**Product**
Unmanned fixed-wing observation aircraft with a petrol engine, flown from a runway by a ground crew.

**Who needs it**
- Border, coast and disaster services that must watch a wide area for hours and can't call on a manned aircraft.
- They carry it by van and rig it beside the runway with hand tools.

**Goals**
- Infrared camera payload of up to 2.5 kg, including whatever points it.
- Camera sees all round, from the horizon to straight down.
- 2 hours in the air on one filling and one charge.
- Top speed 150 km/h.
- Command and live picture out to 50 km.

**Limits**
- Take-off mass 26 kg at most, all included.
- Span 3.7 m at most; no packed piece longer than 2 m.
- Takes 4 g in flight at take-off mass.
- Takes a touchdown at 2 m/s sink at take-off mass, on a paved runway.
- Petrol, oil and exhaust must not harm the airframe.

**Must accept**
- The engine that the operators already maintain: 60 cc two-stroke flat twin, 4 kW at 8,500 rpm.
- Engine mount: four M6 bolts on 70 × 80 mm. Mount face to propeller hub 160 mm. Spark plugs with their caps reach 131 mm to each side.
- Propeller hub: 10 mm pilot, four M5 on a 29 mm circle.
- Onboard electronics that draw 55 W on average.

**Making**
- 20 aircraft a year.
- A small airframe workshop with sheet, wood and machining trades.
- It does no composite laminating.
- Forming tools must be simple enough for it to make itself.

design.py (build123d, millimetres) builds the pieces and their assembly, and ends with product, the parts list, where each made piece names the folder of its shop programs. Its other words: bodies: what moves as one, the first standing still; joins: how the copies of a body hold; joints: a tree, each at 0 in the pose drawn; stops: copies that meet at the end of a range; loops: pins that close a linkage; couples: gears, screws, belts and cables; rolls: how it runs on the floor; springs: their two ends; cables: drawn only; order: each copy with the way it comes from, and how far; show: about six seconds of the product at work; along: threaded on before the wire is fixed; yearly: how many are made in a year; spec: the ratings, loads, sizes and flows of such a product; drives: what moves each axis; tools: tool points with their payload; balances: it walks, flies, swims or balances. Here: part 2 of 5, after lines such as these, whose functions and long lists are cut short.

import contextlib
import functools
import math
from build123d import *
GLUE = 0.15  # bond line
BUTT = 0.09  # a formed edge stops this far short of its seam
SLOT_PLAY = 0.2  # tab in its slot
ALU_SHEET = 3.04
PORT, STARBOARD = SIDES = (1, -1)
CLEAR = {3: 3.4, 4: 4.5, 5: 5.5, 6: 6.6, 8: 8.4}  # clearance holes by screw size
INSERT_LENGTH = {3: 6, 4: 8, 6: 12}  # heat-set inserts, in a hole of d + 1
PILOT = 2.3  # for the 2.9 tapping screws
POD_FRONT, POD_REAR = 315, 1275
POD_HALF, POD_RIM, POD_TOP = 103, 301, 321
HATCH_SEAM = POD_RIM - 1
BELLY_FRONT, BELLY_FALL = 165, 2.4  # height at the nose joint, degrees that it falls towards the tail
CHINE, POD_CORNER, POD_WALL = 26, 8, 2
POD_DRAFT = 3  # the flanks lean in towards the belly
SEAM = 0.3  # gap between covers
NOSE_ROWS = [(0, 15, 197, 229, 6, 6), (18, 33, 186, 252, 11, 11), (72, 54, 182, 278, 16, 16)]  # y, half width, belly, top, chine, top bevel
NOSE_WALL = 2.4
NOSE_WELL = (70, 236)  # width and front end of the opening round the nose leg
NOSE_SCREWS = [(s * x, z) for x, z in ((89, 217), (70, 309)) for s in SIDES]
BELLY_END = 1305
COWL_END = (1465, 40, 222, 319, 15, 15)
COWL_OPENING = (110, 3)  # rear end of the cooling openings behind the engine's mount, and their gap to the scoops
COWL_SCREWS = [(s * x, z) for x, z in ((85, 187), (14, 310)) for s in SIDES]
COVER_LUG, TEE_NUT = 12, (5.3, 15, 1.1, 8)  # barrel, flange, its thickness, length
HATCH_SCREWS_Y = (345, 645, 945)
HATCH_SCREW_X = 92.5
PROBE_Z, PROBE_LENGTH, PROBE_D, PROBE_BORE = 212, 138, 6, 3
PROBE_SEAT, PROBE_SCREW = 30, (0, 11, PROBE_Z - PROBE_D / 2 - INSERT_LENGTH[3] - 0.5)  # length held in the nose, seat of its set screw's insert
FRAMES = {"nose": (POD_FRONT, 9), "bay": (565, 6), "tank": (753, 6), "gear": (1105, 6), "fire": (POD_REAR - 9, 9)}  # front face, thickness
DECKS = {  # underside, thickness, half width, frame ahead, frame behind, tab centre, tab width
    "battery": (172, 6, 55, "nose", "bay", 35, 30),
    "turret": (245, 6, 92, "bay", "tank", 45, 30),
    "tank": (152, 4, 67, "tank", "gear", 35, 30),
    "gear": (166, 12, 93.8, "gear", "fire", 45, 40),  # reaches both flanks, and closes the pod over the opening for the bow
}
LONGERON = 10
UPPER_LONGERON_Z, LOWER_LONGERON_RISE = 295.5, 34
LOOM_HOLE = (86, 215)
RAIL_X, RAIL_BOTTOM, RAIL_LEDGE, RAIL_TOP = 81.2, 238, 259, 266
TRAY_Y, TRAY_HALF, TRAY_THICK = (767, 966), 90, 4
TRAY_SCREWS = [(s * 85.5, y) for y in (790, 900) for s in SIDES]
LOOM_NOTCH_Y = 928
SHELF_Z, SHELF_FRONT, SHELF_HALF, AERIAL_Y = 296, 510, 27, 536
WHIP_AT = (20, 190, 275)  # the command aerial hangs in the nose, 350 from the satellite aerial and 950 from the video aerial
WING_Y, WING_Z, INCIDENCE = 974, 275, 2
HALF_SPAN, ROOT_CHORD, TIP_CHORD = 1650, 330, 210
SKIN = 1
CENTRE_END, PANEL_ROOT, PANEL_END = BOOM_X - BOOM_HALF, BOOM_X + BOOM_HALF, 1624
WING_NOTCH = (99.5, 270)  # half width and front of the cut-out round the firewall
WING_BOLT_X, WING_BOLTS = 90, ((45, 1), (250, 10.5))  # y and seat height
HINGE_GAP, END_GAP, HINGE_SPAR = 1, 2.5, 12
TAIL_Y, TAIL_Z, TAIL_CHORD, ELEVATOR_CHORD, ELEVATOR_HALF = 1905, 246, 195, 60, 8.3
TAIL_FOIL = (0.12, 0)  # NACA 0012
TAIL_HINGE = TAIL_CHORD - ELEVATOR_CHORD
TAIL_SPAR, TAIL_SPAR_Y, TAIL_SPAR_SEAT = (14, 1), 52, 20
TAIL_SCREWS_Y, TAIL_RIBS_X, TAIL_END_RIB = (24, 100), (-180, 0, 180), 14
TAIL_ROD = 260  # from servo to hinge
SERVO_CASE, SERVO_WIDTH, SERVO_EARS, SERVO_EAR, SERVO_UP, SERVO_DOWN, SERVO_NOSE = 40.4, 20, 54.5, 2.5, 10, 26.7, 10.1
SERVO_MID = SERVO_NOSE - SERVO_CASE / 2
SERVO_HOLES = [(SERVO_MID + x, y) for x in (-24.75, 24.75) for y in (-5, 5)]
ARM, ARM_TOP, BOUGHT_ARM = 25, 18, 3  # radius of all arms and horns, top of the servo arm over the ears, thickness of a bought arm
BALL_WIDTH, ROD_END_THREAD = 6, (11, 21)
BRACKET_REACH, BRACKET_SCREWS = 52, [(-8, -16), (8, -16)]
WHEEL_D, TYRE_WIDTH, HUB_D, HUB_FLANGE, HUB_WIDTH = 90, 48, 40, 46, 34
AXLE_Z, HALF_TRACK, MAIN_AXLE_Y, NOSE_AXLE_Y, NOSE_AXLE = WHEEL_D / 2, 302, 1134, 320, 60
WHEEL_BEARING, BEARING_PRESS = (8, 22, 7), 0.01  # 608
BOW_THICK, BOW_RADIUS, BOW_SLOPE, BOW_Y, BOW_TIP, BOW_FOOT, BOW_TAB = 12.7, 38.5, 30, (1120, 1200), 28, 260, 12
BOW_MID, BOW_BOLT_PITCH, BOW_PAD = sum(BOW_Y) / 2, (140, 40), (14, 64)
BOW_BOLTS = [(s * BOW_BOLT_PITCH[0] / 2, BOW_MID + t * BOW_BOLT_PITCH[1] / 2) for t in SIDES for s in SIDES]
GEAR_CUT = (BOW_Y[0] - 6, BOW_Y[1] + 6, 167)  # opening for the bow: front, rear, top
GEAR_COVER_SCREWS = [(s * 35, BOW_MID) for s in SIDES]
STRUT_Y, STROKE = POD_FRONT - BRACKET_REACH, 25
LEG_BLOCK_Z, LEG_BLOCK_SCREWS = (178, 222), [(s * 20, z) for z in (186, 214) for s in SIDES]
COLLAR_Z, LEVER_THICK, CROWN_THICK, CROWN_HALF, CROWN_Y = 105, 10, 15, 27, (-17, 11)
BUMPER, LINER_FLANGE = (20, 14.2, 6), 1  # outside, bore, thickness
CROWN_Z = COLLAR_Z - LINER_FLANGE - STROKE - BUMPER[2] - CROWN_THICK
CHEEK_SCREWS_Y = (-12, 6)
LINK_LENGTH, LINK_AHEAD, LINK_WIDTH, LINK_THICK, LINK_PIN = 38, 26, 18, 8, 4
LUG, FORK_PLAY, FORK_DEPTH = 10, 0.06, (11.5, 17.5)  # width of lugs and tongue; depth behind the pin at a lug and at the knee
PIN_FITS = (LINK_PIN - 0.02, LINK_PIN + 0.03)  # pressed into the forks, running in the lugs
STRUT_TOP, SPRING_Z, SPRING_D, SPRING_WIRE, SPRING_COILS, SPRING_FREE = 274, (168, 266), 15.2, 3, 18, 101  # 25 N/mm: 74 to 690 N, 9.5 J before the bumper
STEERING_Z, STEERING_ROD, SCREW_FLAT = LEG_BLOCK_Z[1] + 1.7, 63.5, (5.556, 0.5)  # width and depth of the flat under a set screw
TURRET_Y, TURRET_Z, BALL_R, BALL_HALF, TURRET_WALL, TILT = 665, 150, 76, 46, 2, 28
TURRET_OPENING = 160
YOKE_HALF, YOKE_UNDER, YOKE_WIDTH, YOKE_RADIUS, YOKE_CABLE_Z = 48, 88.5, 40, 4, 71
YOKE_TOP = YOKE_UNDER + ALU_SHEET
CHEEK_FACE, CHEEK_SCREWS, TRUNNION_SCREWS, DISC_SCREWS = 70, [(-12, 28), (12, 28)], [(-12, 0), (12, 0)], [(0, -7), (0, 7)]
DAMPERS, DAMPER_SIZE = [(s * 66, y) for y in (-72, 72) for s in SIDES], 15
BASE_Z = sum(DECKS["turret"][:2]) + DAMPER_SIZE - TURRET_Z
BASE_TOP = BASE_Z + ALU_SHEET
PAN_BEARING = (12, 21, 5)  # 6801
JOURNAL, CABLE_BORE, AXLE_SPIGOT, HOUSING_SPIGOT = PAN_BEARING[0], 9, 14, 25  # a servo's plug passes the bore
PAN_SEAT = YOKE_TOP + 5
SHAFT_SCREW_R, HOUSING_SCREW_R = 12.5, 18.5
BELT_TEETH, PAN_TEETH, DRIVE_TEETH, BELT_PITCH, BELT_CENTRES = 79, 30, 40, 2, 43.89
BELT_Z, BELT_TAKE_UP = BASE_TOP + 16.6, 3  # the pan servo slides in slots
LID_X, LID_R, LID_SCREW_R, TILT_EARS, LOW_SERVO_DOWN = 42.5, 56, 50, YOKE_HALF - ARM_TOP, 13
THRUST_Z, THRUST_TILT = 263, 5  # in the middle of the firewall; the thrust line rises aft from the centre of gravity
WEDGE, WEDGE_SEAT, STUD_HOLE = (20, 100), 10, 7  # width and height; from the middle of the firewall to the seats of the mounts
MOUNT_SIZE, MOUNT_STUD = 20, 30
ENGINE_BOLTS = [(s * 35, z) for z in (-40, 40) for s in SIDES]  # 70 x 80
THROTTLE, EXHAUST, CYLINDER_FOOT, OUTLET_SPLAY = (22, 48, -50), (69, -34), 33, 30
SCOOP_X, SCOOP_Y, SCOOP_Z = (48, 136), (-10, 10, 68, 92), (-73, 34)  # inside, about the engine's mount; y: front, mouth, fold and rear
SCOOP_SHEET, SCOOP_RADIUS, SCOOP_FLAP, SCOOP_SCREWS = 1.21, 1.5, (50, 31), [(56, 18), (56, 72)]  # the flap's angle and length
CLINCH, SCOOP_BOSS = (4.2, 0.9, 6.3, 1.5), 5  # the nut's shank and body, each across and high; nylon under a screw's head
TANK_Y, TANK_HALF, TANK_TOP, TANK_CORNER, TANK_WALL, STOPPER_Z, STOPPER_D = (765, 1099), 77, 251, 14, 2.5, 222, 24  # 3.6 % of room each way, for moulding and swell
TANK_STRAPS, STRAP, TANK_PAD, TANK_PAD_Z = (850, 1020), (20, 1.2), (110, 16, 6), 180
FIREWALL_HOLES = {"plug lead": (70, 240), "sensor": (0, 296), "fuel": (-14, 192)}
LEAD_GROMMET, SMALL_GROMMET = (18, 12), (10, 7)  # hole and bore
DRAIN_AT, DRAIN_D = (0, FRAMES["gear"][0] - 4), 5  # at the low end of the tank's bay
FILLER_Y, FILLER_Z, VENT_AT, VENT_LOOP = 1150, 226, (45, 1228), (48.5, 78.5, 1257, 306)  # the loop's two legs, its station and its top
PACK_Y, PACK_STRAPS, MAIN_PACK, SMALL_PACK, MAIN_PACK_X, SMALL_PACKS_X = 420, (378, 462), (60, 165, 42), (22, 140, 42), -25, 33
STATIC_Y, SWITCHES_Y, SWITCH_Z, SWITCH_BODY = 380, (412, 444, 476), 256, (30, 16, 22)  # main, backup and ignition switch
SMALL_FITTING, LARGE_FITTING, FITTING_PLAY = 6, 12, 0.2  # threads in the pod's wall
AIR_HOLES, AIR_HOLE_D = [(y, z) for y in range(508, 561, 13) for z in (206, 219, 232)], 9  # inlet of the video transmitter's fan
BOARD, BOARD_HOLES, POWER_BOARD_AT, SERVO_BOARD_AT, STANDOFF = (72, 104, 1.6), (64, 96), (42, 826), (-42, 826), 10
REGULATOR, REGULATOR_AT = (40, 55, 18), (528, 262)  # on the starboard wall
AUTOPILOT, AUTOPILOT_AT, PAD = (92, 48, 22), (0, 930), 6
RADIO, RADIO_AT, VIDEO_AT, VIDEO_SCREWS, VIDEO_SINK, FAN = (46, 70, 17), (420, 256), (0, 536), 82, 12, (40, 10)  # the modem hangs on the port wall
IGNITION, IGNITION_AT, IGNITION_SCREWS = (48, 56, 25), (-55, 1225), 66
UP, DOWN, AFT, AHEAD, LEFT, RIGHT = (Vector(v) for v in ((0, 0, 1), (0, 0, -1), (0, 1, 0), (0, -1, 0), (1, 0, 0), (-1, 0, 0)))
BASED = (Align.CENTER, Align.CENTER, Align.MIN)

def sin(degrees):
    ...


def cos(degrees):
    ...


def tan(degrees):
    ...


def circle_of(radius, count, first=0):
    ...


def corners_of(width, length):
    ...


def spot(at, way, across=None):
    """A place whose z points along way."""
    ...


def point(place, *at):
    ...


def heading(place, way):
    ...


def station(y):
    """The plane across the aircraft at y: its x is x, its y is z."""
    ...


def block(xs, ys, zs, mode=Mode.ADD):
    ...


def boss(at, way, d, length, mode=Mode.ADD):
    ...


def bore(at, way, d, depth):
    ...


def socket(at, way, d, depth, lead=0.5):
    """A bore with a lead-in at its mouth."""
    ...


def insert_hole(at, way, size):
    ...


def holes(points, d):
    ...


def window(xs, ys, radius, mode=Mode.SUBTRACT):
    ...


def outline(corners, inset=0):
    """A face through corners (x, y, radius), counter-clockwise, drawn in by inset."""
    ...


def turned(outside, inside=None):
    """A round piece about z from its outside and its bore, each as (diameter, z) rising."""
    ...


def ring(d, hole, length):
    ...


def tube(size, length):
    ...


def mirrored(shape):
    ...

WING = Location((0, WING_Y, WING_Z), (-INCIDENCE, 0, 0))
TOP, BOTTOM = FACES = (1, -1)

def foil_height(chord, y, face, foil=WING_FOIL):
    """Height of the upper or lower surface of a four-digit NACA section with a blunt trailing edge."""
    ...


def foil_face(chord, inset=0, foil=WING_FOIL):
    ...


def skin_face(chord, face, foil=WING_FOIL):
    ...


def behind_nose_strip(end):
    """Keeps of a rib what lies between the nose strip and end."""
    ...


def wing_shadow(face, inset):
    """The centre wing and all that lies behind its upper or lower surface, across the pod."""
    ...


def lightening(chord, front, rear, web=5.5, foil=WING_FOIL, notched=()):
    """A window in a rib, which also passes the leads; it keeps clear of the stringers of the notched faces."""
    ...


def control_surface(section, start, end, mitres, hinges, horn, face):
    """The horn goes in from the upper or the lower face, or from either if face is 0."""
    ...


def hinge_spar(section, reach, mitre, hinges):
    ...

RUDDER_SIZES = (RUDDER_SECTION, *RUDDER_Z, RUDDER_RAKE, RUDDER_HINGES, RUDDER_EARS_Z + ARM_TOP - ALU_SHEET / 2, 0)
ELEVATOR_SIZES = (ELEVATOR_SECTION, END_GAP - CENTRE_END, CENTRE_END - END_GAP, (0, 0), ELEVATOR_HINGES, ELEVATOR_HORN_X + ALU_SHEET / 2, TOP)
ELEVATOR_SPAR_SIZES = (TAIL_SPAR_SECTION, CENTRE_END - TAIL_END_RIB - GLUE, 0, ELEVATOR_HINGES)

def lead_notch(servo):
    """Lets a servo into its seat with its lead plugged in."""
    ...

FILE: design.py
def make_rudder():
    return control_surface(*RUDDER_SIZES)


def make_tailplane_skin():
    with BuildPart() as part:
        with BuildSketch(Plane.YZ):
            add(skin_face(TAIL_CHORD, TOP, TAIL_FOIL))
            Rectangle(2 * (TAIL_HINGE - HINGE_GAP), 100, mode=Mode.INTERSECT)
        extrude(amount=CENTRE_END, both=True)
    return part.part


def make_tailplane_rib():
    with BuildPart() as part:
        with BuildSketch():
            add(foil_face(TAIL_CHORD, SKIN + GLUE, TAIL_FOIL))
            behind_nose_strip(TAIL_HINGE - HINGE_GAP - HINGE_SPAR)
            holes([(TAIL_SPAR_Y, 0)], TAIL_SPAR[0] + SLOT_PLAY)
            add(lightening(TAIL_CHORD, 68, 110, 4, TAIL_FOIL), mode=Mode.SUBTRACT)
        extrude(amount=4)
    return part.part


def make_tailplane_end_rib():
    with BuildPart() as part:
        with BuildSketch():
            add(foil_face(TAIL_CHORD, SKIN + GLUE, TAIL_FOIL))
            Rectangle(2 * (TAIL_HINGE - HINGE_GAP), 100, mode=Mode.INTERSECT)
            holes([(TAIL_SPAR_Y, 0)], TAIL_SPAR[0] + 0.3)
            add(lightening(TAIL_CHORD, 65, 91, 3, TAIL_FOIL), mode=Mode.SUBTRACT)
        extrude(amount=-TAIL_END_RIB)
        for y in TAIL_SCREWS_Y:
            insert_hole((y, 0, 0), DOWN, 4)
    return part.part


def make_tailplane_spar():
    return tube(TAIL_SPAR, 2 * (CENTRE_END + TAIL_SPAR_SEAT))


def make_elevator_spar():
    return hinge_spar(*ELEVATOR_SPAR_SIZES)


def make_elevator():
    return control_surface(*ELEVATOR_SIZES)


def pushrod_length(between_eyes):
    return between_eyes - 2 * (ROD_END_THREAD[0] + 1)


def make_tail_pushrod():
    return ring(3, 0, pushrod_length(TAIL_ROD))


# ---------------------------------------------------------------- pod


def belly(y):
    return BELLY_FRONT - (y - POD_FRONT) * tan(BELLY_FALL)


def flank(z):
    return POD_HALF - (POD_RIM - z) * tan(POD_DRAFT)


def flank_normal(side):
    return Vector(side * cos(POD_DRAFT), 0, -sin(POD_DRAFT))


def pod_row(y):
    return y, POD_HALF, belly(y), POD_TOP, CHINE, POD_TOP - POD_RIM


def pod_section(row, inset=0):
    _, half, bottom, top, chine, bevel = row
    low, radius = half - (top - bevel - bottom - chine) * tan(POD_DRAFT), min(POD_CORNER, chine)
    right = [(low - chine, bottom, radius), (low, bottom + chine, radius), (half, top - bevel, 0), (half - bevel, top, radius)]
    return outline(right + [(-x, z, r) for x, z, r in right[::-1]], inset)


def pod_body(rows, inset=0):
    with BuildPart() as part:
        loft([station(row[0]) * pod_section(row, inset) for row in rows], ruled=True)
    return part.part


def pod_shell(front, rear, zs):
    """The pod's wall between two stations and two heights."""
    with BuildPart() as part:
        add(pod_body([pod_row(front), pod_row(rear)]))
        add(pod_body([pod_row(front - 1), pod_row(rear + 1)], POD_WALL), mode=Mode.SUBTRACT)
        block((-2 * POD_HALF, 2 * POD_HALF), (front - 1, rear + 1), zs, Mode.INTERSECT)
    return part.part


def on_flank(side, y, z):
    """On the outside of a flank: z points out, x up."""
    return spot((side * flank(z), y, z), flank_normal(side), UP - flank_normal(side) * flank_normal(side).Z)


STATIC_PORT, FILLER = on_flank(STARBOARD, STATIC_Y, SWITCH_Z), on_flank(STARBOARD, FILLER_Y, FILLER_Z)
SWITCHES = [on_flank(STARBOARD, y, SWITCH_Z) for y in SWITCHES_Y]
REGULATOR_SEAT, MODEM_SEAT = (on_flank(side, *at) * Location((0, 0, -POD_WALL), (0, 180, 0)) for side, at in ((STARBOARD, REGULATOR_AT), (PORT, RADIO_AT)))
VENT, DRAIN = (spot((x, y, belly(y)), (0, -sin(BELLY_FALL), -cos(BELLY_FALL)), LEFT) for x, y in (VENT_AT, DRAIN_AT))
POD_HOLES = [(p, SMALL_FITTING + FITTING_PLAY) for p in (STATIC_PORT, VENT)] + [(p, LARGE_FITTING + FITTING_PLAY) for p in (*SWITCHES, FILLER)]
POD_HOLES += [(on_flank(STARBOARD, y, z), AIR_HOLE_D) for y, z in AIR_HOLES] + [(DRAIN, DRAIN_D)]
THRUST = Location((0, POD_REAR - FRAMES["fire"][1] / 2, THRUST_Z), (THRUST_TILT, 0, 0))
ENGINE = THRUST * Pos(0, WEDGE_SEAT + MOUNT_SIZE, 0)
SCOOP_HALF = (SCOOP_Z[1] - SCOOP_Z[0]) / 2
SCOOPS = [ENGINE * Location((0, 0, sum(SCOOP_Z) / 2), (0, 90 - 90 * s, 0)) for s in SIDES]
SCOOP_SEATS = [scoop * spot((x, y, s * (SCOOP_HALF + SCOOP_SHEET)), UP * s) for scoop in SCOOPS for x, y in SCOOP_SCREWS for s in SIDES]


def make_pod_shell():
    with BuildPart() as part:
        add(pod_shell(POD_FRONT + BUTT, POD_REAR - BUTT, (0, HATCH_SEAM - BUTT)))
        add(wing_shadow(BOTTOM, -SEAM), mode=Mode.SUBTRACT)
        block((-POD_HALF, POD_HALF), (WING_Y - SEAM, WING_Y + 10), (WING_Z, POD_TOP), Mode.SUBTRACT)
        bore((0, TURRET_Y, 0), UP, TURRET_OPENING, 200)
        block((-POD_HALF, POD_HALF), GEAR_CUT[:2], (0, GEAR_CUT[2]), Mode.SUBTRACT)
        for place, d in POD_HOLES:  # static port, vent, switches, filler, air inlet and drain
            bore(point(place, 0, 0, 1), heading(place, DOWN), d, 5)
    return part.part


def hatch_screw(side, y):
    """On the inside of the hatch's bevel."""
    return spot((side * HATCH_SCREW_X, y, POD_HALF + POD_RIM - POD_WALL / sin(45) - HATCH_SCREW_X), (side, 0, 1), AFT)


HATCH_SCREWS = [hatch_screw(s, y) for y in HATCH_SCREWS_Y for s in SIDES]


def make_hatch():
    with BuildPart() as part:
        add(pod_shell(POD_FRONT + SEAM, WING_Y - SEAM, (HATCH_SEAM + BUTT, POD_TOP + 1)))
        for place in HATCH_SCREWS:
            bore(point(place, 0, 0, -1), heading(place, UP), CLEAR[4], 4)
    return part.part


def make_hatch_lug():  # sits on the upper longeron
    inner, seat, screw = flank(UPPER_LONGERON_Z) - POD_WALL - LONGERON - 0.6, POD_RIM - 0.1, hatch_screw(PORT, 0)
    bevel = screw.position.X + screw.position.Z
    with BuildPart() as part:
        with BuildSketch(Plane.XZ):
            add(outline([(inner - 4, seat - 8), (inner, seat - 8), (inner, seat), (bevel - seat - 1, seat), (bevel - seat - 1, seat + 1), (85.5, bevel - 85.5), (RAIL_X, bevel - 90, 2), (RAIL_X, seat, 2)]))
        extrude(amount=9, both=True)
        insert_hole(screw.position, -heading(screw, UP), 4)
    return part.part


def make_wing_fairing():
    rear = WING_Y + WING_NOTCH[1] - 8
    with BuildPart() as foot:  # flanges that are bonded to the wing
        add(wing_shadow(TOP, -2 * BUTT - POD_WALL))
        block((POD_HALF - 12, POD_HALF - 3.2), (WING_Y + 8, rear), (0, 400), Mode.INTERSECT)
        mirror(about=Plane.YZ)
    with BuildPart() as part:
        add(pod_shell(WING_Y + SEAM, POD_REAR - 2 * SEAM, (WING_Z - 20, POD_TOP + 1)))
        add(foot.part)
        for s in SIDES:
            block((s * (POD_HALF - 5), s * (POD_HALF - 1.8)), (WING_Y + 8, rear), (WING_Z - 10, POD_TOP))
            for y, _ in WING_BOLTS:  # wells for the wing bolts
                boss(point(WING, s * WING_BOLT_X, y, 0), heading(WING, UP), 18, 80)
            for ys in ((WING_Y + SEAM, WING_Y + 14), (rear - 14, rear)):  # corner blocks
                block((s * (POD_HALF - 14), s * POD_HALF), ys, (WING_Z - 10, POD_TOP))
        block((-POD_HALF, POD_HALF), (rear - 3, rear), (WING_Z - 10, POD_TOP))  # rear web
        add(pod_body([pod_row(WING_Y - 1), pod_row(POD_REAR + 1)]), mode=Mode.INTERSECT)
        add(wing_shadow(TOP, -2 * BUTT), mode=Mode.SUBTRACT)
        block((-POD_HALF, POD_HALF), (WING_Y, WING_Y + 10), (0, WING_Z + 6), Mode.SUBTRACT)  # no feather edge on the wing's nose
        for s in SIDES:
            for y, _ in WING_BOLTS:
                bore(point(WING, s * WING_BOLT_X, y, 0), heading(WING, UP), 13, 80)
    return part.part


def cover_lugs(screws, face, way, outside):
    """Lugs for M4 screws inside the rim of the nose or the cowl."""
    with BuildPart() as part:
        for x, z in screws:
            boss((x, face, z), way, 12, COVER_LUG)
            xs, zs = ((x - 6, x + 6), (z, z + 20)) if z > POD_RIM else ((x, x + math.copysign(20, x)), (z - 6, z + 6))
            block(xs, (face, face + COVER_LUG * way.Y), zs)
        add(outside, mode=Mode.INTERSECT)
    return part.part


def make_nose():
    rows = NOSE_ROWS + [pod_row(POD_FRONT)]
    with BuildPart() as hanger:  # for the command aerial
        x, y, z = WHIP_AT
        block((x - 9, x + 9), (y - 11, y + 8), (z - 3, z))
        block((x - 9, x + 9), (y - 11, y - 8), (z, POD_TOP))
        with BuildSketch(Plane.XY.offset(z)):
            with Locations((x, y + 6)):
                SlotCenterToCenter(12, 8.3, rotation=90)
        extrude(amount=-3, mode=Mode.SUBTRACT)
        add(pod_body(rows[2:], NOSE_WALL / 2), mode=Mode.INTERSECT)
    with BuildPart() as part:
        add(pod_body(rows))
        add(pod_body(rows[1:], NOSE_WALL), mode=Mode.SUBTRACT)
        add(cover_lugs(NOSE_SCREWS, POD_FRONT, AHEAD, pod_body(rows[2:], NOSE_WALL / 2)))
        for x, z in NOSE_SCREWS:
            insert_hole((x, POD_FRONT, z), AHEAD, 4)
        with BuildSketch():
            window((-NOSE_WELL[0] / 2, NOSE_WELL[0] / 2), (NOSE_WELL[1], POD_FRONT + 20), 12, Mode.ADD)
        extrude(amount=LEG_BLOCK_Z[0], mode=Mode.SUBTRACT)
        add(hanger.part)
        boss((0, 0, PROBE_Z), AFT, 2 * PROBE_D, PROBE_SEAT)
        socket((0, 0, PROBE_Z), AFT, PROBE_D + 0.3, PROBE_SEAT)
        insert_hole(PROBE_SCREW, UP, 3)
        bore(PROBE_SCREW, DOWN, 6, 20)
    return part.part


PROBE = [(4, -PROBE_LENGTH), (PROBE_D, 6 - PROBE_LENGTH), (PROBE_D, PROBE_SEAT + 2), (4.4, PROBE_SEAT + 2.8), (4.4, PROBE_SEAT + 12)]  # ends in a spigot for the hose


def make_probe():
    return turned(PROBE, [(PROBE_BORE, PROBE[0][1]), (PROBE_BORE, PROBE[-1][1])])


def make_cowl():
    rows = [pod_row(POD_REAR), pod_row(BELLY_END), COWL_END]
    rear, gap = COWL_OPENING[0], COWL_OPENING[1] + SCOOP_SHEET
    with BuildPart() as bosses:  # carry the scoops
        for seat in SCOOP_SEATS:
            boss(seat.position, heading(seat, UP), 11, 90)
        add(pod_body(rows, NOSE_WALL / 2), mode=Mode.INTERSECT)
    with BuildPart() as part:
        add(pod_body(rows))
        add(pod_body(rows, NOSE_WALL), mode=Mode.SUBTRACT)
        with BuildSketch(Plane(ENGINE * Plane.YZ.location)):
            window((-rear, rear), (SCOOP_Z[0] - gap, SCOOP_Z[1] + gap), 10, Mode.ADD)
        extrude(amount=2 * POD_HALF, both=True, mode=Mode.SUBTRACT)
        with BuildSketch(Plane.YZ):  # ways for the key to the lower screws and for the wing's trailing edge
            window((BELLY_END - 5, BELLY_END + 50), (COWL_SCREWS[0][1] - 6, THRUST_Z), 5, Mode.ADD)
            window((POD_REAR - 20, BELLY_END + 15), (THRUST_Z, POD_RIM + 5), 5, Mode.ADD)
        extrude(amount=2 * POD_HALF, both=True, mode=Mode.SUBTRACT)
        add(cover_lugs(COWL_SCREWS, POD_REAR, AFT, pod_body(rows[:2], NOSE_WALL / 2)))
        add(bosses.part)
        for x, z in COWL_SCREWS:  # the screws are reached from aft, with the wing on
            bore((x, POD_REAR, z), AFT, CLEAR[4], COVER_LUG)
            bore((x, POD_REAR + COVER_LUG, z), AFT, 8.5, COWL_END[0] - POD_REAR)
        for seat in SCOOP_SEATS:
            bore(seat.position, heading(seat, UP), CLEAR[3], SCOOP_BOSS)
            bore(point(seat, 0, 0, SCOOP_BOSS), heading(seat, UP), 6.5, 90)
    return part.part


def scoop_plate():
    """The roof or the floor of a scoop, inboard of its fold; the wing's trailing edge is lifted past its mouth."""
    (inner, wall), (front, mouth, fold, rear) = SCOOP_X, SCOOP_Y
    edge, flap_end = wall - SCOOP_RADIUS, wall - SCOOP_FLAP[1] * sin(SCOOP_FLAP[0])
    return [(inner, front, 4), (POD_HALF - 15, front, 4), (POD_HALF - 7, mouth, 3), (edge, mouth), (edge, fold - 3), (edge - 3, fold - 3), (edge - 3, fold + 2), (flap_end, rear, 4), (inner, rear, 4)]


def make_scoop():  # rams air into a cylinder's fins, and shields the cowl from cylinder and silencer
    (_, mouth, fold, _), wall, (angle, flap) = SCOOP_Y, SCOOP_X[1], SCOOP_FLAP
    edge, knee = wall - SCOOP_RADIUS, fold + SCOOP_RADIUS * tan(angle / 2)
    reach = flap + SCOOP_RADIUS * tan(angle / 2)
    end = Vector(wall - reach * sin(angle), knee + reach * cos(angle))
    with BuildPart() as part:
        with BuildSketch(station(fold - 3)):
            channel = [(0, -SCOOP_HALF, 0), (wall, -SCOOP_HALF, SCOOP_RADIUS), (wall, SCOOP_HALF, SCOOP_RADIUS), (0, SCOOP_HALF, 0)]
            add(outline(channel, -SCOOP_SHEET))
            add(outline(channel), mode=Mode.SUBTRACT)
            with Locations((edge, 0)):
                Rectangle(10, 200, align=(Align.MIN, Align.CENTER), mode=Mode.INTERSECT)
        extrude(amount=fold - 3 - mouth)
        with BuildSketch():  # the flap leaves the air no way out round the head
            out = Vector(cos(angle), sin(angle)) * SCOOP_SHEET
            bend = (wall + SCOOP_SHEET, knee + SCOOP_SHEET * tan(angle / 2), SCOOP_RADIUS + SCOOP_SHEET)
            add(outline([(wall, mouth), (wall + SCOOP_SHEET, mouth), bend, tuple(end + out)[:2], (end.X, end.Y), (wall, knee, SCOOP_RADIUS)]))
        extrude(amount=SCOOP_HALF - SCOOP_RADIUS, both=True)
        with BuildSketch(*[Plane.XY.offset(z) for z in (SCOOP_HALF, -SCOOP_HALF - SCOOP_SHEET)]):
            add(outline(scoop_plate()))
            holes(SCOOP_SCREWS, CLINCH[0])
        extrude(amount=SCOOP_SHEET)
    return part.part


def make_thrust_wedge():  # sets the thrust line; a second one, upside down, seats the nuts
    slope = Rot(THRUST_TILT, 0, 0) * Pos(0, WEDGE_SEAT, 0)
    with BuildPart() as part:
        with BuildSketch(station(FRAMES["fire"][1] / 2)):
            RectangleRounded(*WEDGE, 6)
        extrude(amount=-2 * WEDGE_SEAT)
        split(bisect_by=Plane(slope * spot((0, 0, 0), AHEAD)))
        for _, z in ENGINE_BOLTS[::2]:
            bore(point(slope, 0, 0, z), heading(slope, AHEAD), CLEAR[6], 2 * WEDGE_SEAT)
    return part.part


BOW_TOP = DECKS["gear"][0] - ALU_SHEET


def make_gear_cover():  # closes the belly under the bow
    under = BOW_TOP - BOW_THICK
    with BuildPart() as part:
        add(pod_shell(GEAR_CUT[0] + SEAM, GEAR_CUT[1] - SEAM, (0, under - 4)))
        for x, y in GEAR_COVER_SCREWS:
            boss((x, y, under), DOWN, 12, under - belly(y) - 0.8)
            bore((x, y, under), DOWN, CLEAR[4], 5)
            bore((x, y, under - 4), DOWN, 8.5, 40)
    return part.part


def longeron_at(upper, side, y):
    z = UPPER_LONGERON_Z if upper else belly(y) + LOWER_LONGERON_RISE
    return Vector(side * (flank(z) - POD_WALL - GLUE - LONGERON / 2), y, z)


def longeron_ends(upper, side):
    return longeron_at(upper, side, POD_FRONT + 0.5), longeron_at(upper, side, WING_Y - 4 if upper else sum(FRAMES["gear"]) - 0.5)


def longeron_length(upper):
    front, rear = longeron_ends(upper, PORT)
    return round((rear - front).length)


def longeron(upper):
    with BuildPart() as part:
        Box(LONGERON, LONGERON, longeron_length(upper), align=BASED)
    return part.part


def make_upper_longeron():
    return longeron(True)


def make_lower_longeron():
    return longeron(False)


def tab_slots(points, width, height, thick):
    """Slots no narrower than the beam can cut in that thickness."""
    with Locations(*points):
        Rectangle(width + SLOT_PLAY, max(height + SLOT_PLAY, 0.72 * thick), align=(Align.CENTER, Align.MIN), mode=Mode.SUBTRACT)


def frame_blank(name):
    """A frame's outline with the notches for the longerons and the slots for the decks' tabs."""
    y, thick = FRAMES[name]
    with BuildSketch() as blank:
        add(pod_section(pod_row(y), POD_WALL + GLUE))
        for upper in (True, False):
            if y < longeron_ends(upper, PORT)[1].Y:
                for s in SIDES:
                    at = longeron_at(upper, s, y + thick / 2)
                    with Locations(Location((at.X + s * 2.4, at.Z), -s * POD_DRAFT)):
                        Rectangle(LONGERON + 5, LONGERON + (SLOT_PLAY if upper else 0.7), mode=Mode.SUBTRACT)
        for z, deck, _, ahead, behind, centre, width in DECKS.values():
            if name in (ahead, behind):
                tab_slots([(s * centre, z) for s in SIDES], width, deck, thick)
    return blank.sketch


def bracket_screws(servo):
    return [point(servo, -BRACKET_REACH, y, z) for y, z in BRACKET_SCREWS]


STEERING_SERVO = spot((STEERING_ROD, STRUT_Y, STEERING_Z + LEVER_THICK - ARM_TOP), UP, AHEAD)
THROTTLE_PIVOT = point(ENGINE, *THROTTLE)
THROTTLE_SERVO = spot((THROTTLE[0] - ARM_TOP, FRAMES["fire"][0] - BRACKET_REACH, THROTTLE_PIVOT.Z), LEFT, AHEAD)
THROTTLE_ROD = round(THROTTLE_PIVOT.Y - THROTTLE_SERVO.position.Y)
STEERING_LEAD = (38, 200)


def make_nose_frame():
    with BuildPart() as part:
        with BuildSketch():
            add(frame_blank("nose"))
            window((-76, 76), (236, 296), 14)
            holes(NOSE_SCREWS + [(p.X, p.Z) for p in bracket_screws(STEERING_SERVO)], CLEAR[4])
            holes(LEG_BLOCK_SCREWS, CLEAR[5])
            holes([STEERING_LEAD], 12)
        extrude(amount=FRAMES["nose"][1])
    return part.part


def make_bay_frame():
    with BuildPart() as part:
        with BuildSketch():
            add(frame_blank("bay"))
            window((-76, 76), (188, 235), 12)
            for s in SIDES:
                window((s * 28, s * 80), (261, 306), 10)
            holes([(s * LOOM_HOLE[0], LOOM_HOLE[1]) for s in SIDES], 10)
            tab_slots([(0, SHELF_Z)], 30, TRAY_THICK, FRAMES["bay"][1])
        extrude(amount=FRAMES["bay"][1])
    return part.part


def make_tank_frame():
    with BuildPart() as part:
        with BuildSketch():
            add(frame_blank("tank"))
            window((-70, 70), (TANK_PAD_Z + TANK_PAD[1] / 2 + 2, 235), 14)
            window((-80, 80), (263, 306), 10)
            holes([(s * LOOM_HOLE[0], LOOM_HOLE[1]) for s in SIDES], 10)
        extrude(amount=FRAMES["tank"][1])
    return part.part


def make_gear_frame():  # ends under the wing rails
    with BuildPart() as part:
        with BuildSketch():
            add(frame_blank("gear"))
            Rectangle(4 * POD_HALF, 2 * RAIL_BOTTOM, mode=Mode.INTERSECT)
            window((-58, 58), (194, 300), 20)
            holes([(s * LOOM_HOLE[0], LOOM_HOLE[1]) for s in SIDES], 10)
        extrude(amount=FRAMES["gear"][1])
    return part.part


def make_firewall():
    rod_x, rod_z = THROTTLE[0] + BALL_WIDTH / 2, THROTTLE_PIVOT.Z - ARM
    with BuildPart() as part:
        with BuildSketch():
            add(frame_blank("fire"))
            Rectangle(4 * POD_HALF, 2 * WING_Z, mode=Mode.INTERSECT)
            add(pod_section(pod_row(FRAMES["fire"][0]), POD_WALL + 1) & outline([(-POD_HALF, WING_Z - 1), (POD_HALF, WING_Z - 1), (POD_HALF, POD_TOP), (-POD_HALF, POD_TOP)]))  # clear of the fairing
            Rectangle(2 * (WING_NOTCH[0] - 1), 1000, mode=Mode.INTERSECT)
            holes([(x, THRUST_Z + z / cos(THRUST_TILT)) for x, z in ENGINE_BOLTS], STUD_HOLE)
            holes(COWL_SCREWS, TEE_NUT[0])
            holes([(p.X, p.Z) for p in bracket_screws(THROTTLE_SERVO)], CLEAR[4])
            x, z = FIREWALL_HOLES["plug lead"]
            holes([(x, z), (-x, z)], LEAD_GROMMET[0])
            holes([FIREWALL_HOLES["sensor"], FIREWALL_HOLES["fuel"]], SMALL_GROMMET[0])
            window((rod_x - 6, rod_x + 8), (rod_z - 7.5, rod_z + 10), 3)
        extrude(amount=FRAMES["fire"][1])
    return part.part


def deck_blank(name):
    _, _, half, ahead, behind, centre, width = DECKS[name]
    front, rear = sum(FRAMES[ahead]), FRAMES[behind][0]
    with BuildSketch() as blank:
        with Locations((0, (front + rear) / 2)):
            Rectangle(2 * half, rear - front)
        with Locations(*[(s * centre, (front - FRAMES[ahead][1] + rear + FRAMES[behind][1]) / 2) for s in SIDES]):
            Rectangle(width, rear - front + FRAMES[ahead][1] + FRAMES[behind][1] - 0.6)
    return blank.sketch


VIDEO_HOLES = [(VIDEO_AT[0] + s * VIDEO_SCREWS / 2, VIDEO_AT[1]) for s in SIDES]
IGNITION_HOLES = [(IGNITION_AT[0], IGNITION_AT[1] + s * IGNITION_SCREWS / 2) for s in SIDES]
BOARD_POSTS = [(u + x, v + y) for u, v in (POWER_BOARD_AT, SERVO_BOARD_AT) for x, y in corners_of(*BOARD_HOLES)]


def strap_slot(xs, y):
    with Locations((sum(xs) / 2, y)):
        Rectangle(abs(xs[1] - xs[0]), STRAP[0] + SLOT_PLAY, mode=Mode.SUBTRACT)


def make_battery_tray():
    with BuildPart() as part:
        with BuildSketch():
            add(deck_blank("battery"))
            holes(VIDEO_HOLES, CLEAR[3])
            window((-34, 34), (PACK_STRAPS[0] + 18, PACK_STRAPS[1] - 18), 10)
            for y in PACK_STRAPS:
                strap_slot((MAIN_PACK_X + MAIN_PACK[0] / 2, SMALL_PACKS_X - SMALL_PACK[0]), y)
        extrude(amount=DECKS["battery"][1])
    return part.part


def make_turret_deck():
    with BuildPart() as part:
        with BuildSketch():
            add(deck_blank("turret"))
            holes([(0, TURRET_Y)], TURRET_OPENING)
            holes([(x, TURRET_Y + y) for x, y in DAMPERS], CLEAR[4])
        extrude(amount=DECKS["turret"][1])
    return part.part


def make_tank_floor():
    with BuildPart() as part:
        with BuildSketch():
            add(deck_blank("tank"))
            window((-38, 38), (TANK_STRAPS[0] + 25, TANK_STRAPS[1] - 25), 15)
            for y in TANK_STRAPS:
                for s in SIDES:
                    strap_slot((s * (TANK_HALF - TANK_CORNER), s * POD_HALF), y)
        extrude(amount=DECKS["tank"][1])
    return part.part


def make_gear_plate():
    with BuildPart() as part:
        with BuildSketch():
            add(deck_blank("gear"))
            holes(BOW_BOLTS, CLEAR[6])
            holes(IGNITION_HOLES, 2.5)
            window((-10, 65), (1204, 1248), 12)
        extrude(amount=DECKS["gear"][1])
    return part.part


def make_aerial_shelf():
    face, thick = FRAMES["bay"]
    with BuildPart() as part:
        with BuildSketch():
            add(outline([(-SHELF_HALF, SHELF_FRONT, 15), (SHELF_HALF, SHELF_FRONT, 15), (SHELF_HALF, face), (15, face), (15, face + thick), (-15, face + thick), (-15, face), (-SHELF_HALF, face)]))
        extrude(amount=TRAY_THICK)
    return part.part


def make_avionics_tray():
    with BuildPart() as part:
        with BuildSketch():
            window((-TRAY_HALF, TRAY_HALF), TRAY_Y, 5, Mode.ADD)
            holes(TRAY_SCREWS + BOARD_POSTS, CLEAR[3])
            for s in SIDES:
                window((s * (RAIL_X - 2), s * POD_HALF), (LOOM_NOTCH_Y - 8, TRAY_Y[1] + 10), 4)
            for x, y in (POWER_BOARD_AT, SERVO_BOARD_AT):
                window((x - 22, x + 22), (y - 36, y + 36), 10)
        extrude(amount=TRAY_THICK)
    return part.part

WING_INSERT_Z = [round(foil_height(ROOT_CHORD, y, BOTTOM) - 1) for y, _ in WING_BOLTS]


@functools.cache
def make_port_wing_rail():  # the wing's saddle and the tray's ledge
    front, rear = sum(FRAMES["tank"]), FRAMES["fire"][0]
    with BuildPart() as part:
        block((RAIL_X, POD_HALF), (front, rear), (RAIL_BOTTOM, RAIL_LEDGE))
        block((RAIL_X, POD_HALF), (WING_Y, rear), (RAIL_BOTTOM, RAIL_TOP))
        add(pod_body([pod_row(front - 1), pod_row(rear + 1)], POD_WALL + GLUE), mode=Mode.INTERSECT)
        add(wing_shadow(BOTTOM, -SEAM), mode=Mode.SUBTRACT)
        with BuildSketch(Plane.YZ.offset(RAIL_X)):
            for ys in ((798, 843), (847, 892), (940, 1004), (1034, 1090), (1094, 1150), (1154, 1208)):
                window(ys, (RAIL_BOTTOM + 3, RAIL_LEDGE - 6), 3, Mode.ADD)
        extrude(amount=14.5, mode=Mode.SUBTRACT)
        block((RAIL_X, RAIL_X + 10), (LOOM_NOTCH_Y - 7, LOOM_NOTCH_Y + 7), (RAIL_BOTTOM, RAIL_TOP), Mode.SUBTRACT)
        for x, y in TRAY_SCREWS[::2]:
            insert_hole((x, y, RAIL_LEDGE), DOWN, 3)
        for (y, _), z in zip(WING_BOLTS, WING_INSERT_Z):
            bore(point(WING, WING_BOLT_X, y, z + 3), heading(WING, DOWN), 7, INSERT_LENGTH[6] + 5)
    return part.part


def make_starboard_wing_rail():
    return mirrored(make_port_wing_rail())


def make_servo_bracket():  # holds the steering or the throttle servo off a frame
    with BuildPart() as part:
        with BuildSketch():
            window((-BRACKET_REACH, SERVO_MID + 29.5), (-15, 15), 1, Mode.ADD)
            with Locations((SERVO_MID, 0)):
                Rectangle(SERVO_CASE + 0.6, SERVO_WIDTH + 0.6, mode=Mode.SUBTRACT)
        extrude(amount=-8)
        block((-BRACKET_REACH, 11 - BRACKET_REACH), (-15, 15), (-24, 0))
        for y in (-12, 15):
            with BuildSketch(station(y)):
                add(outline([(-BRACKET_REACH, -24), (11 - BRACKET_REACH, -24), (5, -8), (-BRACKET_REACH, -8)]))
            extrude(amount=3)
        lead_notch(Location())
        for x, y in SERVO_HOLES:
            socket((x, y, 0), DOWN, PILOT, 8, 0.3)
        for y, z in BRACKET_SCREWS:
            insert_hole((-BRACKET_REACH, y, z), LEFT, 4)
    return part.part


def make_throttle_pushrod():
    return ring(3, 0, pushrod_length(THROTTLE_ROD))


TANK_BOTTOM = sum(DECKS["tank"][:2])


def tank_body(inset=0):
    with BuildPart() as part:
        block((inset - TANK_HALF, TANK_HALF - inset), (TANK_Y[0] + inset, TANK_Y[1] - inset), (TANK_BOTTOM + inset, TANK_TOP - inset))
        fillet(part.edges(), TANK_CORNER - inset)
    return part.part


def make_tank():  # 4.35 litres
    with BuildPart() as part:
        add(tank_body())
        add(tank_body(TANK_WALL), mode=Mode.SUBTRACT)
        bore((0, TANK_Y[1], STOPPER_Z), AHEAD, STOPPER_D, 2 * TANK_WALL)
    return part.part


def make_tank_pad():  # holds the tank endwise and gives as it swells
    with BuildPart() as part:
        with BuildSketch():
            RectangleRounded(*TANK_PAD[:2], 4)
        extrude(amount=TANK_PAD[2])
    return part.part


def make_autopilot_pad():
    with BuildPart() as part:
        with BuildSketch():
            RectangleRounded(AUTOPILOT[0] - 4, AUTOPILOT[1] - 4, 4)
            RectangleRounded(AUTOPILOT[0] - 28, AUTOPILOT[1] - 28, 4, mode=Mode.SUBTRACT)
        extrude(amount=PAD)
    return part.part


def circuit_board():
    with BuildPart() as part:
        with BuildSketch():
            Rectangle(*BOARD[:2])
            holes(corners_of(*BOARD_HOLES), 3.2)
        extrude(amount=BOARD[2])
    return part.part


def make_power_board():
    return circuit_board()


def make_servo_board():
    return circuit_board()


# ---------------------------------------------------------------- landing gear

BOW_MID_RADIUS = BOW_RADIUS + BOW_THICK / 2
BOW_CROWN_Z = BOW_TOP - BOW_THICK / 2
BOW_LEG = (BOW_CROWN_Z - AXLE_Z - BOW_TAB - BOW_MID_RADIUS) / sin(BOW_SLOPE)
BOW_SHOULDER = BOW_FOOT - BOW_THICK / 2 - BOW_MID_RADIUS - BOW_LEG * cos(BOW_SLOPE)  # where the crown's flat ends


def make_main_bow():  # takes 26 kg at 2 m/s with 1600 N a wheel and 210 MPa; with the tyres it gives 33
    foot, half = BOW_FOOT - BOW_THICK / 2, BOW_THICK / 2
    shoulder = BOW_SHOULDER + BOW_MID_RADIUS * tan(BOW_SLOPE / 2)
    knee = (foot, BOW_CROWN_Z - (foot - shoulder) * tan(BOW_SLOPE))
    middle = [(foot, AXLE_Z - 60, 0), (*knee, BOW_MID_RADIUS), (shoulder, BOW_CROWN_Z, BOW_MID_RADIUS)]
    middle += [(-x, z, r) for x, z, r in middle[::-1]]
    with BuildPart() as part:
        with BuildSketch(station(BOW_Y[1])):
            add(outline(middle, -half))
            add(outline(middle, half), mode=Mode.SUBTRACT)
            with Locations((0, AXLE_Z)):
                Rectangle(4 * foot, 400, align=(Align.CENTER, Align.MIN), mode=Mode.INTERSECT)
        extrude(amount=BOW_Y[1] - BOW_Y[0])
        for s in SIDES:  # the straight of each leg tapers to the width of its foot
            top = Vector(s * (BOW_SHOULDER + BOW_MID_RADIUS * sin(BOW_SLOPE)), BOW_Y[0], BOW_CROWN_Z - BOW_MID_RADIUS * (1 - cos(BOW_SLOPE)))
            down = Vector(s * cos(BOW_SLOPE), 0, -sin(BOW_SLOPE))
            with BuildSketch(Plane(origin=top, x_dir=down, z_dir=down.cross(AFT))):
                Polygon((0, BOW_Y[1] - BOW_Y[0]), (BOW_LEG, BOW_TIP), (400, BOW_TIP), (400, 100), (0, 100), align=None)
            extrude(amount=60, both=True, mode=Mode.SUBTRACT)
            boss((s * BOW_FOOT, MAIN_AXLE_Y, AXLE_Z), RIGHT * s, BOW_TIP, BOW_THICK)
            bore((s * BOW_FOOT, MAIN_AXLE_Y, AXLE_Z), RIGHT * s, CLEAR[8], BOW_THICK)
        for points, d in ((BOW_BOLTS, CLEAR[6]), (GEAR_COVER_SCREWS, 4)):
            for x, y in points:
                bore((x, y, BOW_CROWN_Z + half), DOWN, d, BOW_THICK)
    return part.part


def make_bow_pad():  # stands the bow off its plate, so that the crown springs too
    with BuildPart() as part:
        with BuildSketch():
            RectangleRounded(*BOW_PAD, 3)
            holes([(0, s * BOW_BOLT_PITCH[1] / 2) for s in SIDES], CLEAR[6])
        extrude(amount=ALU_SHEET)
    return part.part


HUB_HALF, HUB_SEAT = HUB_WIDTH / 2, HUB_WIDTH / 2 - WHEEL_BEARING[2]
AXLE_FLANGE = HALF_TRACK - HUB_HALF - BOW_FOOT
HUB = [(HUB_FLANGE, -HUB_HALF), (HUB_FLANGE, 2 - HUB_HALF), (HUB_D, 2 - HUB_HALF), (HUB_D, HUB_HALF - 2), (HUB_FLANGE, HUB_HALF - 2), (HUB_FLANGE, HUB_HALF)]
HUB_BORE = [(WHEEL_BEARING[1] + 1, -HUB_HALF), (WHEEL_BEARING[1] - BEARING_PRESS, 0.5 - HUB_HALF), (WHEEL_BEARING[1] - BEARING_PRESS, -HUB_SEAT), (19, -HUB_SEAT)]
HUB_BORE += [(d, -z) for d, z in HUB_BORE[::-1]]
AXLE_END = AXLE_FLANGE + HUB_WIDTH - 0.3
AXLE_STUD = 26
MAIN_AXLE = [(6.4, -AXLE_STUD), (8, 0.8 - AXLE_STUD), (8, 0), (16, 0), (16, AXLE_FLANGE - 4), (12, AXLE_FLANGE - 2), (12, AXLE_FLANGE), (8, AXLE_FLANGE), (8, AXLE_END - 0.4), (7.2, AXLE_END), (6, AXLE_END), (6, AXLE_END + 9.8), (4.6, AXLE_END + 10.5)]  # M8 stud, flange, seat for two 608, M6


def make_wheel_hub():
    return turned(HUB, HUB_BORE)


def make_main_axle():
    return turned(MAIN_AXLE)


SPACERS = {"wheel": (12, 8.2, 2 * HUB_SEAT), "fork": (12, 8.2, CROWN_HALF - HUB_HALF), "pan": (14.5, JOURNAL + 0.2, BELT_Z - 11.5 - BASE_TOP), "bearing": (14.5, JOURNAL + 0.2, BASE_TOP - PAN_SEAT - 2 * PAN_BEARING[2])}  # diameter, hole, length


def make_wheel_spacer():
    return ring(*SPACERS["wheel"])


def make_fork_spacer():
    return ring(*SPACERS["fork"])


BUSH = (20, 23, 16.5, 30, 1.5)  # bore, seat, length, flange and its thickness
LEG_BLOCK = [(-12, -17, 12), (12, -17, 12), (28, 36, 4), (28, BRACKET_REACH, 1), (-28, BRACKET_REACH, 1), (-28, 36, 4)]
LEG_BLOCK_WINDOW = [(-10, 18, 6), (10, 18, 6), (14, 44, 6), (-14, 44, 6)]
LEG_BLOCK_THREAD = 14


def make_leg_block():  # about the steering axis
    height = LEG_BLOCK_Z[1] - LEG_BLOCK_Z[0]
    with BuildPart() as part:
        with BuildSketch():
            add(outline(LEG_BLOCK))
            add(outline(LEG_BLOCK_WINDOW), mode=Mode.SUBTRACT)
        extrude(amount=height)
        socket((0, 0, 0), UP, BUSH[1], height)
        socket((0, 0, height), DOWN, BUSH[1], 1)
        for x, z in LEG_BLOCK_SCREWS:
            bore((x, BRACKET_REACH, z - LEG_BLOCK_Z[0]), AHEAD, 5, LEG_BLOCK_THREAD)
    return part.part


STRUT_D, STRUT_BORE, GUIDE_D, PRESS = BUSH[0], 16, 14, 0.04  # the tube, its bore, the liner's bore, interference
STRUT_RUN, PISTON_D = STRUT_D - 0.05, GUIDE_D - 0.1  # play in the bushes, and in the pressed liner
STRUT_SHOULDER = LEG_BLOCK_Z[0] - BUSH[4]
STRUT_TUBE = [(STRUT_D - 1, COLLAR_Z), (STRUT_D + PRESS, COLLAR_Z + 1), (STRUT_D + PRESS, COLLAR_Z + LEVER_THICK), (STRUT_D + 1.5, COLLAR_Z + LEVER_THICK), (STRUT_D + 1.5, STRUT_SHOULDER - 5), (26, STRUT_SHOULDER - 2.5), (26, STRUT_SHOULDER), (STRUT_RUN, STRUT_SHOULDER), (STRUT_RUN, STRUT_TOP - 0.8), (STRUT_D - 1.6, STRUT_TOP)]
STRUT_TUBE_BORE = [(STRUT_BORE + 0.6, COLLAR_Z), (STRUT_BORE, COLLAR_Z + 0.3), (STRUT_BORE, SPRING_Z[1]), (CLEAR[5], SPRING_Z[1]), (CLEAR[5], STRUT_TOP)]
LINER_Z = (COLLAR_Z - LINER_FLANGE, SPRING_Z[0] - 1)
STRUT_LINER = [(STRUT_D, LINER_Z[0]), (STRUT_D, COLLAR_Z), (STRUT_BORE + PRESS, COLLAR_Z), (STRUT_BORE + PRESS, LINER_Z[1] - 1), (STRUT_BORE - 0.5, LINER_Z[1])]
PISTON_SEAT, PISTON_THREAD = 13, 16
PISTON = [(PISTON_SEAT - 1, CROWN_Z), (PISTON_SEAT + PRESS, CROWN_Z + 1), (PISTON_SEAT + PRESS, CROWN_Z + CROWN_THICK), (PISTON_D, CROWN_Z + CROWN_THICK), (PISTON_D, SPRING_Z[0] - 0.5), (GUIDE_D - 1, SPRING_Z[0])]
STEERING_FLAT = Vector(0, SCREW_FLAT[1] - STRUT_RUN / 2, STEERING_Z + LEVER_THICK / 2)


def screw_flat(at):
    """A flat across a shaft along z, on its -y side."""
    block((-10, 10), (at.Y - 5, at.Y), (at.Z - SCREW_FLAT[0] / 2, at.Z + SCREW_FLAT[0] / 2), Mode.SUBTRACT)


def make_strut_tube():
    with BuildPart() as part:
        add(turned(STRUT_TUBE, STRUT_TUBE_BORE))
        screw_flat(STEERING_FLAT)
    return part.part


def make_strut_liner():  # guides the piston dry over 63; its sharp mouth wipes it
    return turned(STRUT_LINER, [(GUIDE_D, z) for z in LINER_Z])


def make_strut_bumper():
    return ring(*BUMPER)


def make_strut_piston():
    with BuildPart() as part:
        add(turned(PISTON))
        bore((0, 0, SPRING_Z[0]), DOWN, 5, PISTON_THREAD)
    return part.part


def make_strut_spring():
    return ring(SPRING_D, SPRING_D - 2 * SPRING_WIRE, SPRING_Z[1] - SPRING_Z[0])


LUG_TIP = -LINK_AHEAD - 5
LUG_CORNERS = [(-LUG / 2, LUG_TIP, 1), (LUG / 2, LUG_TIP, 1)]
COLLAR = LUG_CORNERS + [(LUG / 2, -14, 3.3), (14, -9, 5), (14, 14, 13.9), (-14, 14, 13.9), (-14, -9, 5), (-LUG / 2, -14, 3.3)]
CROWN = LUG_CORNERS + [(LUG / 2, CROWN_Y[0], 3.3), (CROWN_HALF, CROWN_Y[0], 1), (CROWN_HALF, CROWN_Y[1], 1), (-CROWN_HALF, CROWN_Y[1], 1), (-CROWN_HALF, CROWN_Y[0], 1), (-LUG / 2, CROWN_Y[0], 3.3)]
STEERING_ARM = [(-4.5, -ARM - 5, 4), (4.5, -ARM - 5, 4), (15, 0, 20), (15, 17, 9), (-15, 17, 9), (-15, 0, 20)]
CROWN_THREAD = 10


def lever(corners, thick, d):
    with BuildPart() as part:
        with BuildSketch():
            add(outline(corners))
        extrude(amount=thick)
        socket((0, 0, 0), UP, d, thick, 0.4)
        socket((0, 0, thick), DOWN, d, 1, 0.4)
    return part.part


def make_strut_collar():
    with BuildPart() as part:
        add(lever(COLLAR, LEVER_THICK, STRUT_D))
        bore((-LUG / 2, -LINK_AHEAD, LEVER_THICK / 2), LEFT, PIN_FITS[1], LUG)
    return part.part


def make_fork_crown():
    with BuildPart() as part:
        add(lever(CROWN, CROWN_THICK, PISTON_SEAT))
        bore((-LUG / 2, -LINK_AHEAD, CROWN_THICK / 2), LEFT, PIN_FITS[1], LUG)
        for s in SIDES:
            for y in CHEEK_SCREWS_Y:
                bore((s * CROWN_HALF, y, CROWN_THICK / 2), RIGHT * s, 4, CROWN_THREAD)
    return part.part


def make_steering_arm():
    with BuildPart() as part:
        add(lever(STEERING_ARM, LEVER_THICK, STRUT_D))
        bore((0, -ARM, 0), UP, 3, LEVER_THICK)
        bore((0, 0, LEVER_THICK / 2), AFT, 4, 20)
    return part.part


def make_fork_cheek():  # lies flat: x aft of the steering axis, y the height
    axle, top = NOSE_AXLE_Y - STRUT_Y, CROWN_Z + CROWN_THICK
    with BuildPart() as part:
        with BuildSketch():
            add(outline([(CROWN_Y[0] - 1.5, CROWN_Z - 1, 3), (axle + 9, AXLE_Z - 12, 9), (axle + 11, AXLE_Z + 8, 9), (CROWN_Y[1] + 3, top + 1, 10), (CROWN_Y[0] - 1.5, top + 1, 3)]))
            holes([(y, CROWN_Z + CROWN_THICK / 2) for y in CHEEK_SCREWS_Y], 4.2)
            holes([(axle, AXLE_Z)], 8.1)
        extrude(amount=ALU_SHEET)
    return part.part


def fork_end(pin, depth, way):
    """The corners of a forked end that points along x times way."""
    tip, floor, gap = pin + way * LINK_THICK / 2, pin - way * depth, (LUG + FORK_PLAY) / 2
    return [(x, way * y, r) for x, y, r in ((tip, -LINK_WIDTH / 2, 1), (tip, -gap, 0.5), (floor, -gap, 2.1), (floor, gap, 2.1), (tip, gap, 0.5), (tip, LINK_WIDTH / 2, 1))]


TONGUE_ROOT, TONGUE_TIP = LINK_LENGTH - FORK_DEPTH[1], LINK_LENGTH + LINK_THICK / 2
TONGUE = [(TONGUE_ROOT, -LINK_WIDTH / 2, 1), (TONGUE_ROOT, -LUG / 2, 2.1), (TONGUE_TIP, -LUG / 2, 1)]
UPPER_LINK = fork_end(0, FORK_DEPTH[0], -1) + TONGUE + [(x, -y, r) for x, y, r in TONGUE[::-1]]
LOWER_LINK = fork_end(0, FORK_DEPTH[0], -1) + fork_end(LINK_LENGTH, FORK_DEPTH[1], 1)


def torque_link(corners, knee_hole):
    """Lies flat, with its pins along y."""
    with BuildPart() as part:
        with BuildSketch():
            add(outline(corners))
        extrude(amount=LINK_THICK)
        for x, d in ((0, PIN_FITS[0]), (LINK_LENGTH, knee_hole)):
            bore((x, -LINK_WIDTH / 2, LINK_THICK / 2), AFT, d, LINK_WIDTH)
    return part.part


def make_upper_link():
    return torque_link(UPPER_LINK, PIN_FITS[1])


def make_lower_link():
    return torque_link(LOWER_LINK, PIN_FITS[0])


# ---------------------------------------------------------------- camera turret

YOKE_OUT = YOKE_HALF + ALU_SHEET
SHAFT_SCREWS, HOUSING_SCREWS, LID_SCREWS = circle_of(SHAFT_SCREW_R, 3, 60), circle_of(HOUSING_SCREW_R, 3, 30), circle_of(LID_SCREW_R, 4, 45)
PAN_SERVO = Location((0, BELT_CENTRES, BASE_TOP))
PULLEY_TOP, PULLEY_HUB = BELT_Z + 4.5, 20
SHAFT_TOP, PAN_FLAT = PULLEY_TOP + 8, Vector(0, SCREW_FLAT[1] - JOURNAL / 2, BELT_Z - 8)
PAN_SHAFT = [(AXLE_SPIGOT - 0.8, YOKE_UNDER), (AXLE_SPIGOT, YOKE_UNDER + 0.4), (AXLE_SPIGOT, YOKE_TOP), (33, YOKE_TOP), (33, PAN_SEAT - 1), (14.5, PAN_SEAT - 1), (14.5, PAN_SEAT), (JOURNAL, PAN_SEAT), (JOURNAL, SHAFT_TOP - 0.5), (JOURNAL - 1, SHAFT_TOP)]  # ends in M12 x 0.75
PAN_HOUSING = [(27, PAN_SEAT), (27, BASE_Z - 4), (45, BASE_Z - 4), (45, BASE_Z), (HOUSING_SPIGOT, BASE_Z), (HOUSING_SPIGOT, BASE_TOP - 0.4), (HOUSING_SPIGOT - 0.8, BASE_TOP)]
PAN_HOUSING_BORE = [(PAN_BEARING[1] + 0.8, 0), (PAN_BEARING[1] - BEARING_PRESS, 0.4), (PAN_BEARING[1] - BEARING_PRESS, PAN_BEARING[2]), (PAN_BEARING[1] - 2, PAN_BEARING[2])]
PAN_HOUSING_BORE = [(d, PAN_SEAT + z) for d, z in PAN_HOUSING_BORE] + [(d, BASE_TOP - z) for d, z in PAN_HOUSING_BORE[::-1]]
TRUNNION = [(32, -YOKE_OUT - 2.5), (32, -YOKE_OUT), (AXLE_SPIGOT, -YOKE_OUT), (AXLE_SPIGOT, -BALL_HALF), (JOURNAL, -BALL_HALF), (JOURNAL, 5.6 - BALL_HALF), (JOURNAL - 0.8, 6 - BALL_HALF)]


def hollow_axle(outside, screws, d, flange):
    with BuildPart() as part:
        low, high = outside[0][1], outside[-1][1]
        add(turned(outside, [(CABLE_BORE + 0.6, low), (CABLE_BORE, low + 0.3), (CABLE_BORE, high - 0.3), (CABLE_BORE + 0.6, high)]))
        for x, y in screws:
            bore((x, y, flange[0]), UP, d, flange[1] - flange[0])
    return part.part


def make_pan_shaft():  # hangs from a nut over its pulley
    with BuildPart() as part:
        add(hollow_axle(PAN_SHAFT, SHAFT_SCREWS, 3, (YOKE_TOP, PAN_SEAT)))
        screw_flat(PAN_FLAT)
    return part.part


def make_trunnion():
    return hollow_axle(TRUNNION, TRUNNION_SCREWS, CLEAR[3], (TRUNNION[0][1], -YOKE_OUT))


def liner(axle):
    """Keeps the leads off the metal of a hollow axle."""
    return Pos(0, 0, axle[0][1] - 1) * ring(CABLE_BORE, CABLE_BORE - 0.4, axle[-1][1] - axle[0][1] + 2)


def make_shaft_liner():
    return liner(PAN_SHAFT)


def make_trunnion_liner():
    return liner(TRUNNION)


def make_pan_housing():  # seats for two 6801
    with BuildPart() as part:
        add(turned(PAN_HOUSING, PAN_HOUSING_BORE))
        for x, y in HOUSING_SCREWS:
            bore((x, y, BASE_Z), DOWN, 3, 4)
    return part.part


def make_bearing_spacer():
    return ring(*SPACERS["bearing"])


def make_pan_spacer():
    return ring(*SPACERS["pan"])


PAN_SERVO_HOLES = [(x, BELT_CENTRES + y) for x, y in SERVO_HOLES]


def make_turret_base():
    x, y = (v + 9 for v in DAMPERS[2])
    with BuildPart() as part:
        with BuildSketch():
            add(outline([(-x, -y, 8), (x, -y, 8), (x, 18 - y, 8), (44, -20, 20), (44, 20, 20), (x, y - 18, 8), (x, y, 8), (-x, y, 8), (-x, y - 18, 8), (-44, 20, 20), (-44, -20, 20), (-x, 18 - y, 8)]))
            holes(DAMPERS, CLEAR[4])
            holes([(0, 0)], HOUSING_SPIGOT + 0.1)
            holes(HOUSING_SCREWS, CLEAR[3])
            with Locations(*PAN_SERVO_HOLES):
                SlotCenterToCenter(BELT_TAKE_UP, CLEAR[3], rotation=90, mode=Mode.SUBTRACT)
            with Locations((SERVO_MID, BELT_CENTRES)):
                Rectangle(SERVO_CASE + 0.5, SERVO_WIDTH + 0.5 + BELT_TAKE_UP, mode=Mode.SUBTRACT)
            add(outline([(-48, 12 - y, 6), (48, 12 - y, 6), (24, -32, 8), (-24, -32, 8)]), mode=Mode.SUBTRACT)
        extrude(amount=ALU_SHEET)
    return part.part


YOKE_HOLES = {  # y, z, diameter in each arm; 3 is tapped
    PORT: [(y, z, 3) for y, z in CHEEK_SCREWS] + [(y, z, CLEAR[3]) for y, z in DISC_SCREWS],
    STARBOARD: [(y, z, 3) for y, z in CHEEK_SCREWS + TRUNNION_SCREWS] + [(0, 0, AXLE_SPIGOT + 0.1), (0, YOKE_CABLE_Z, SMALL_GROMMET[0])],
}
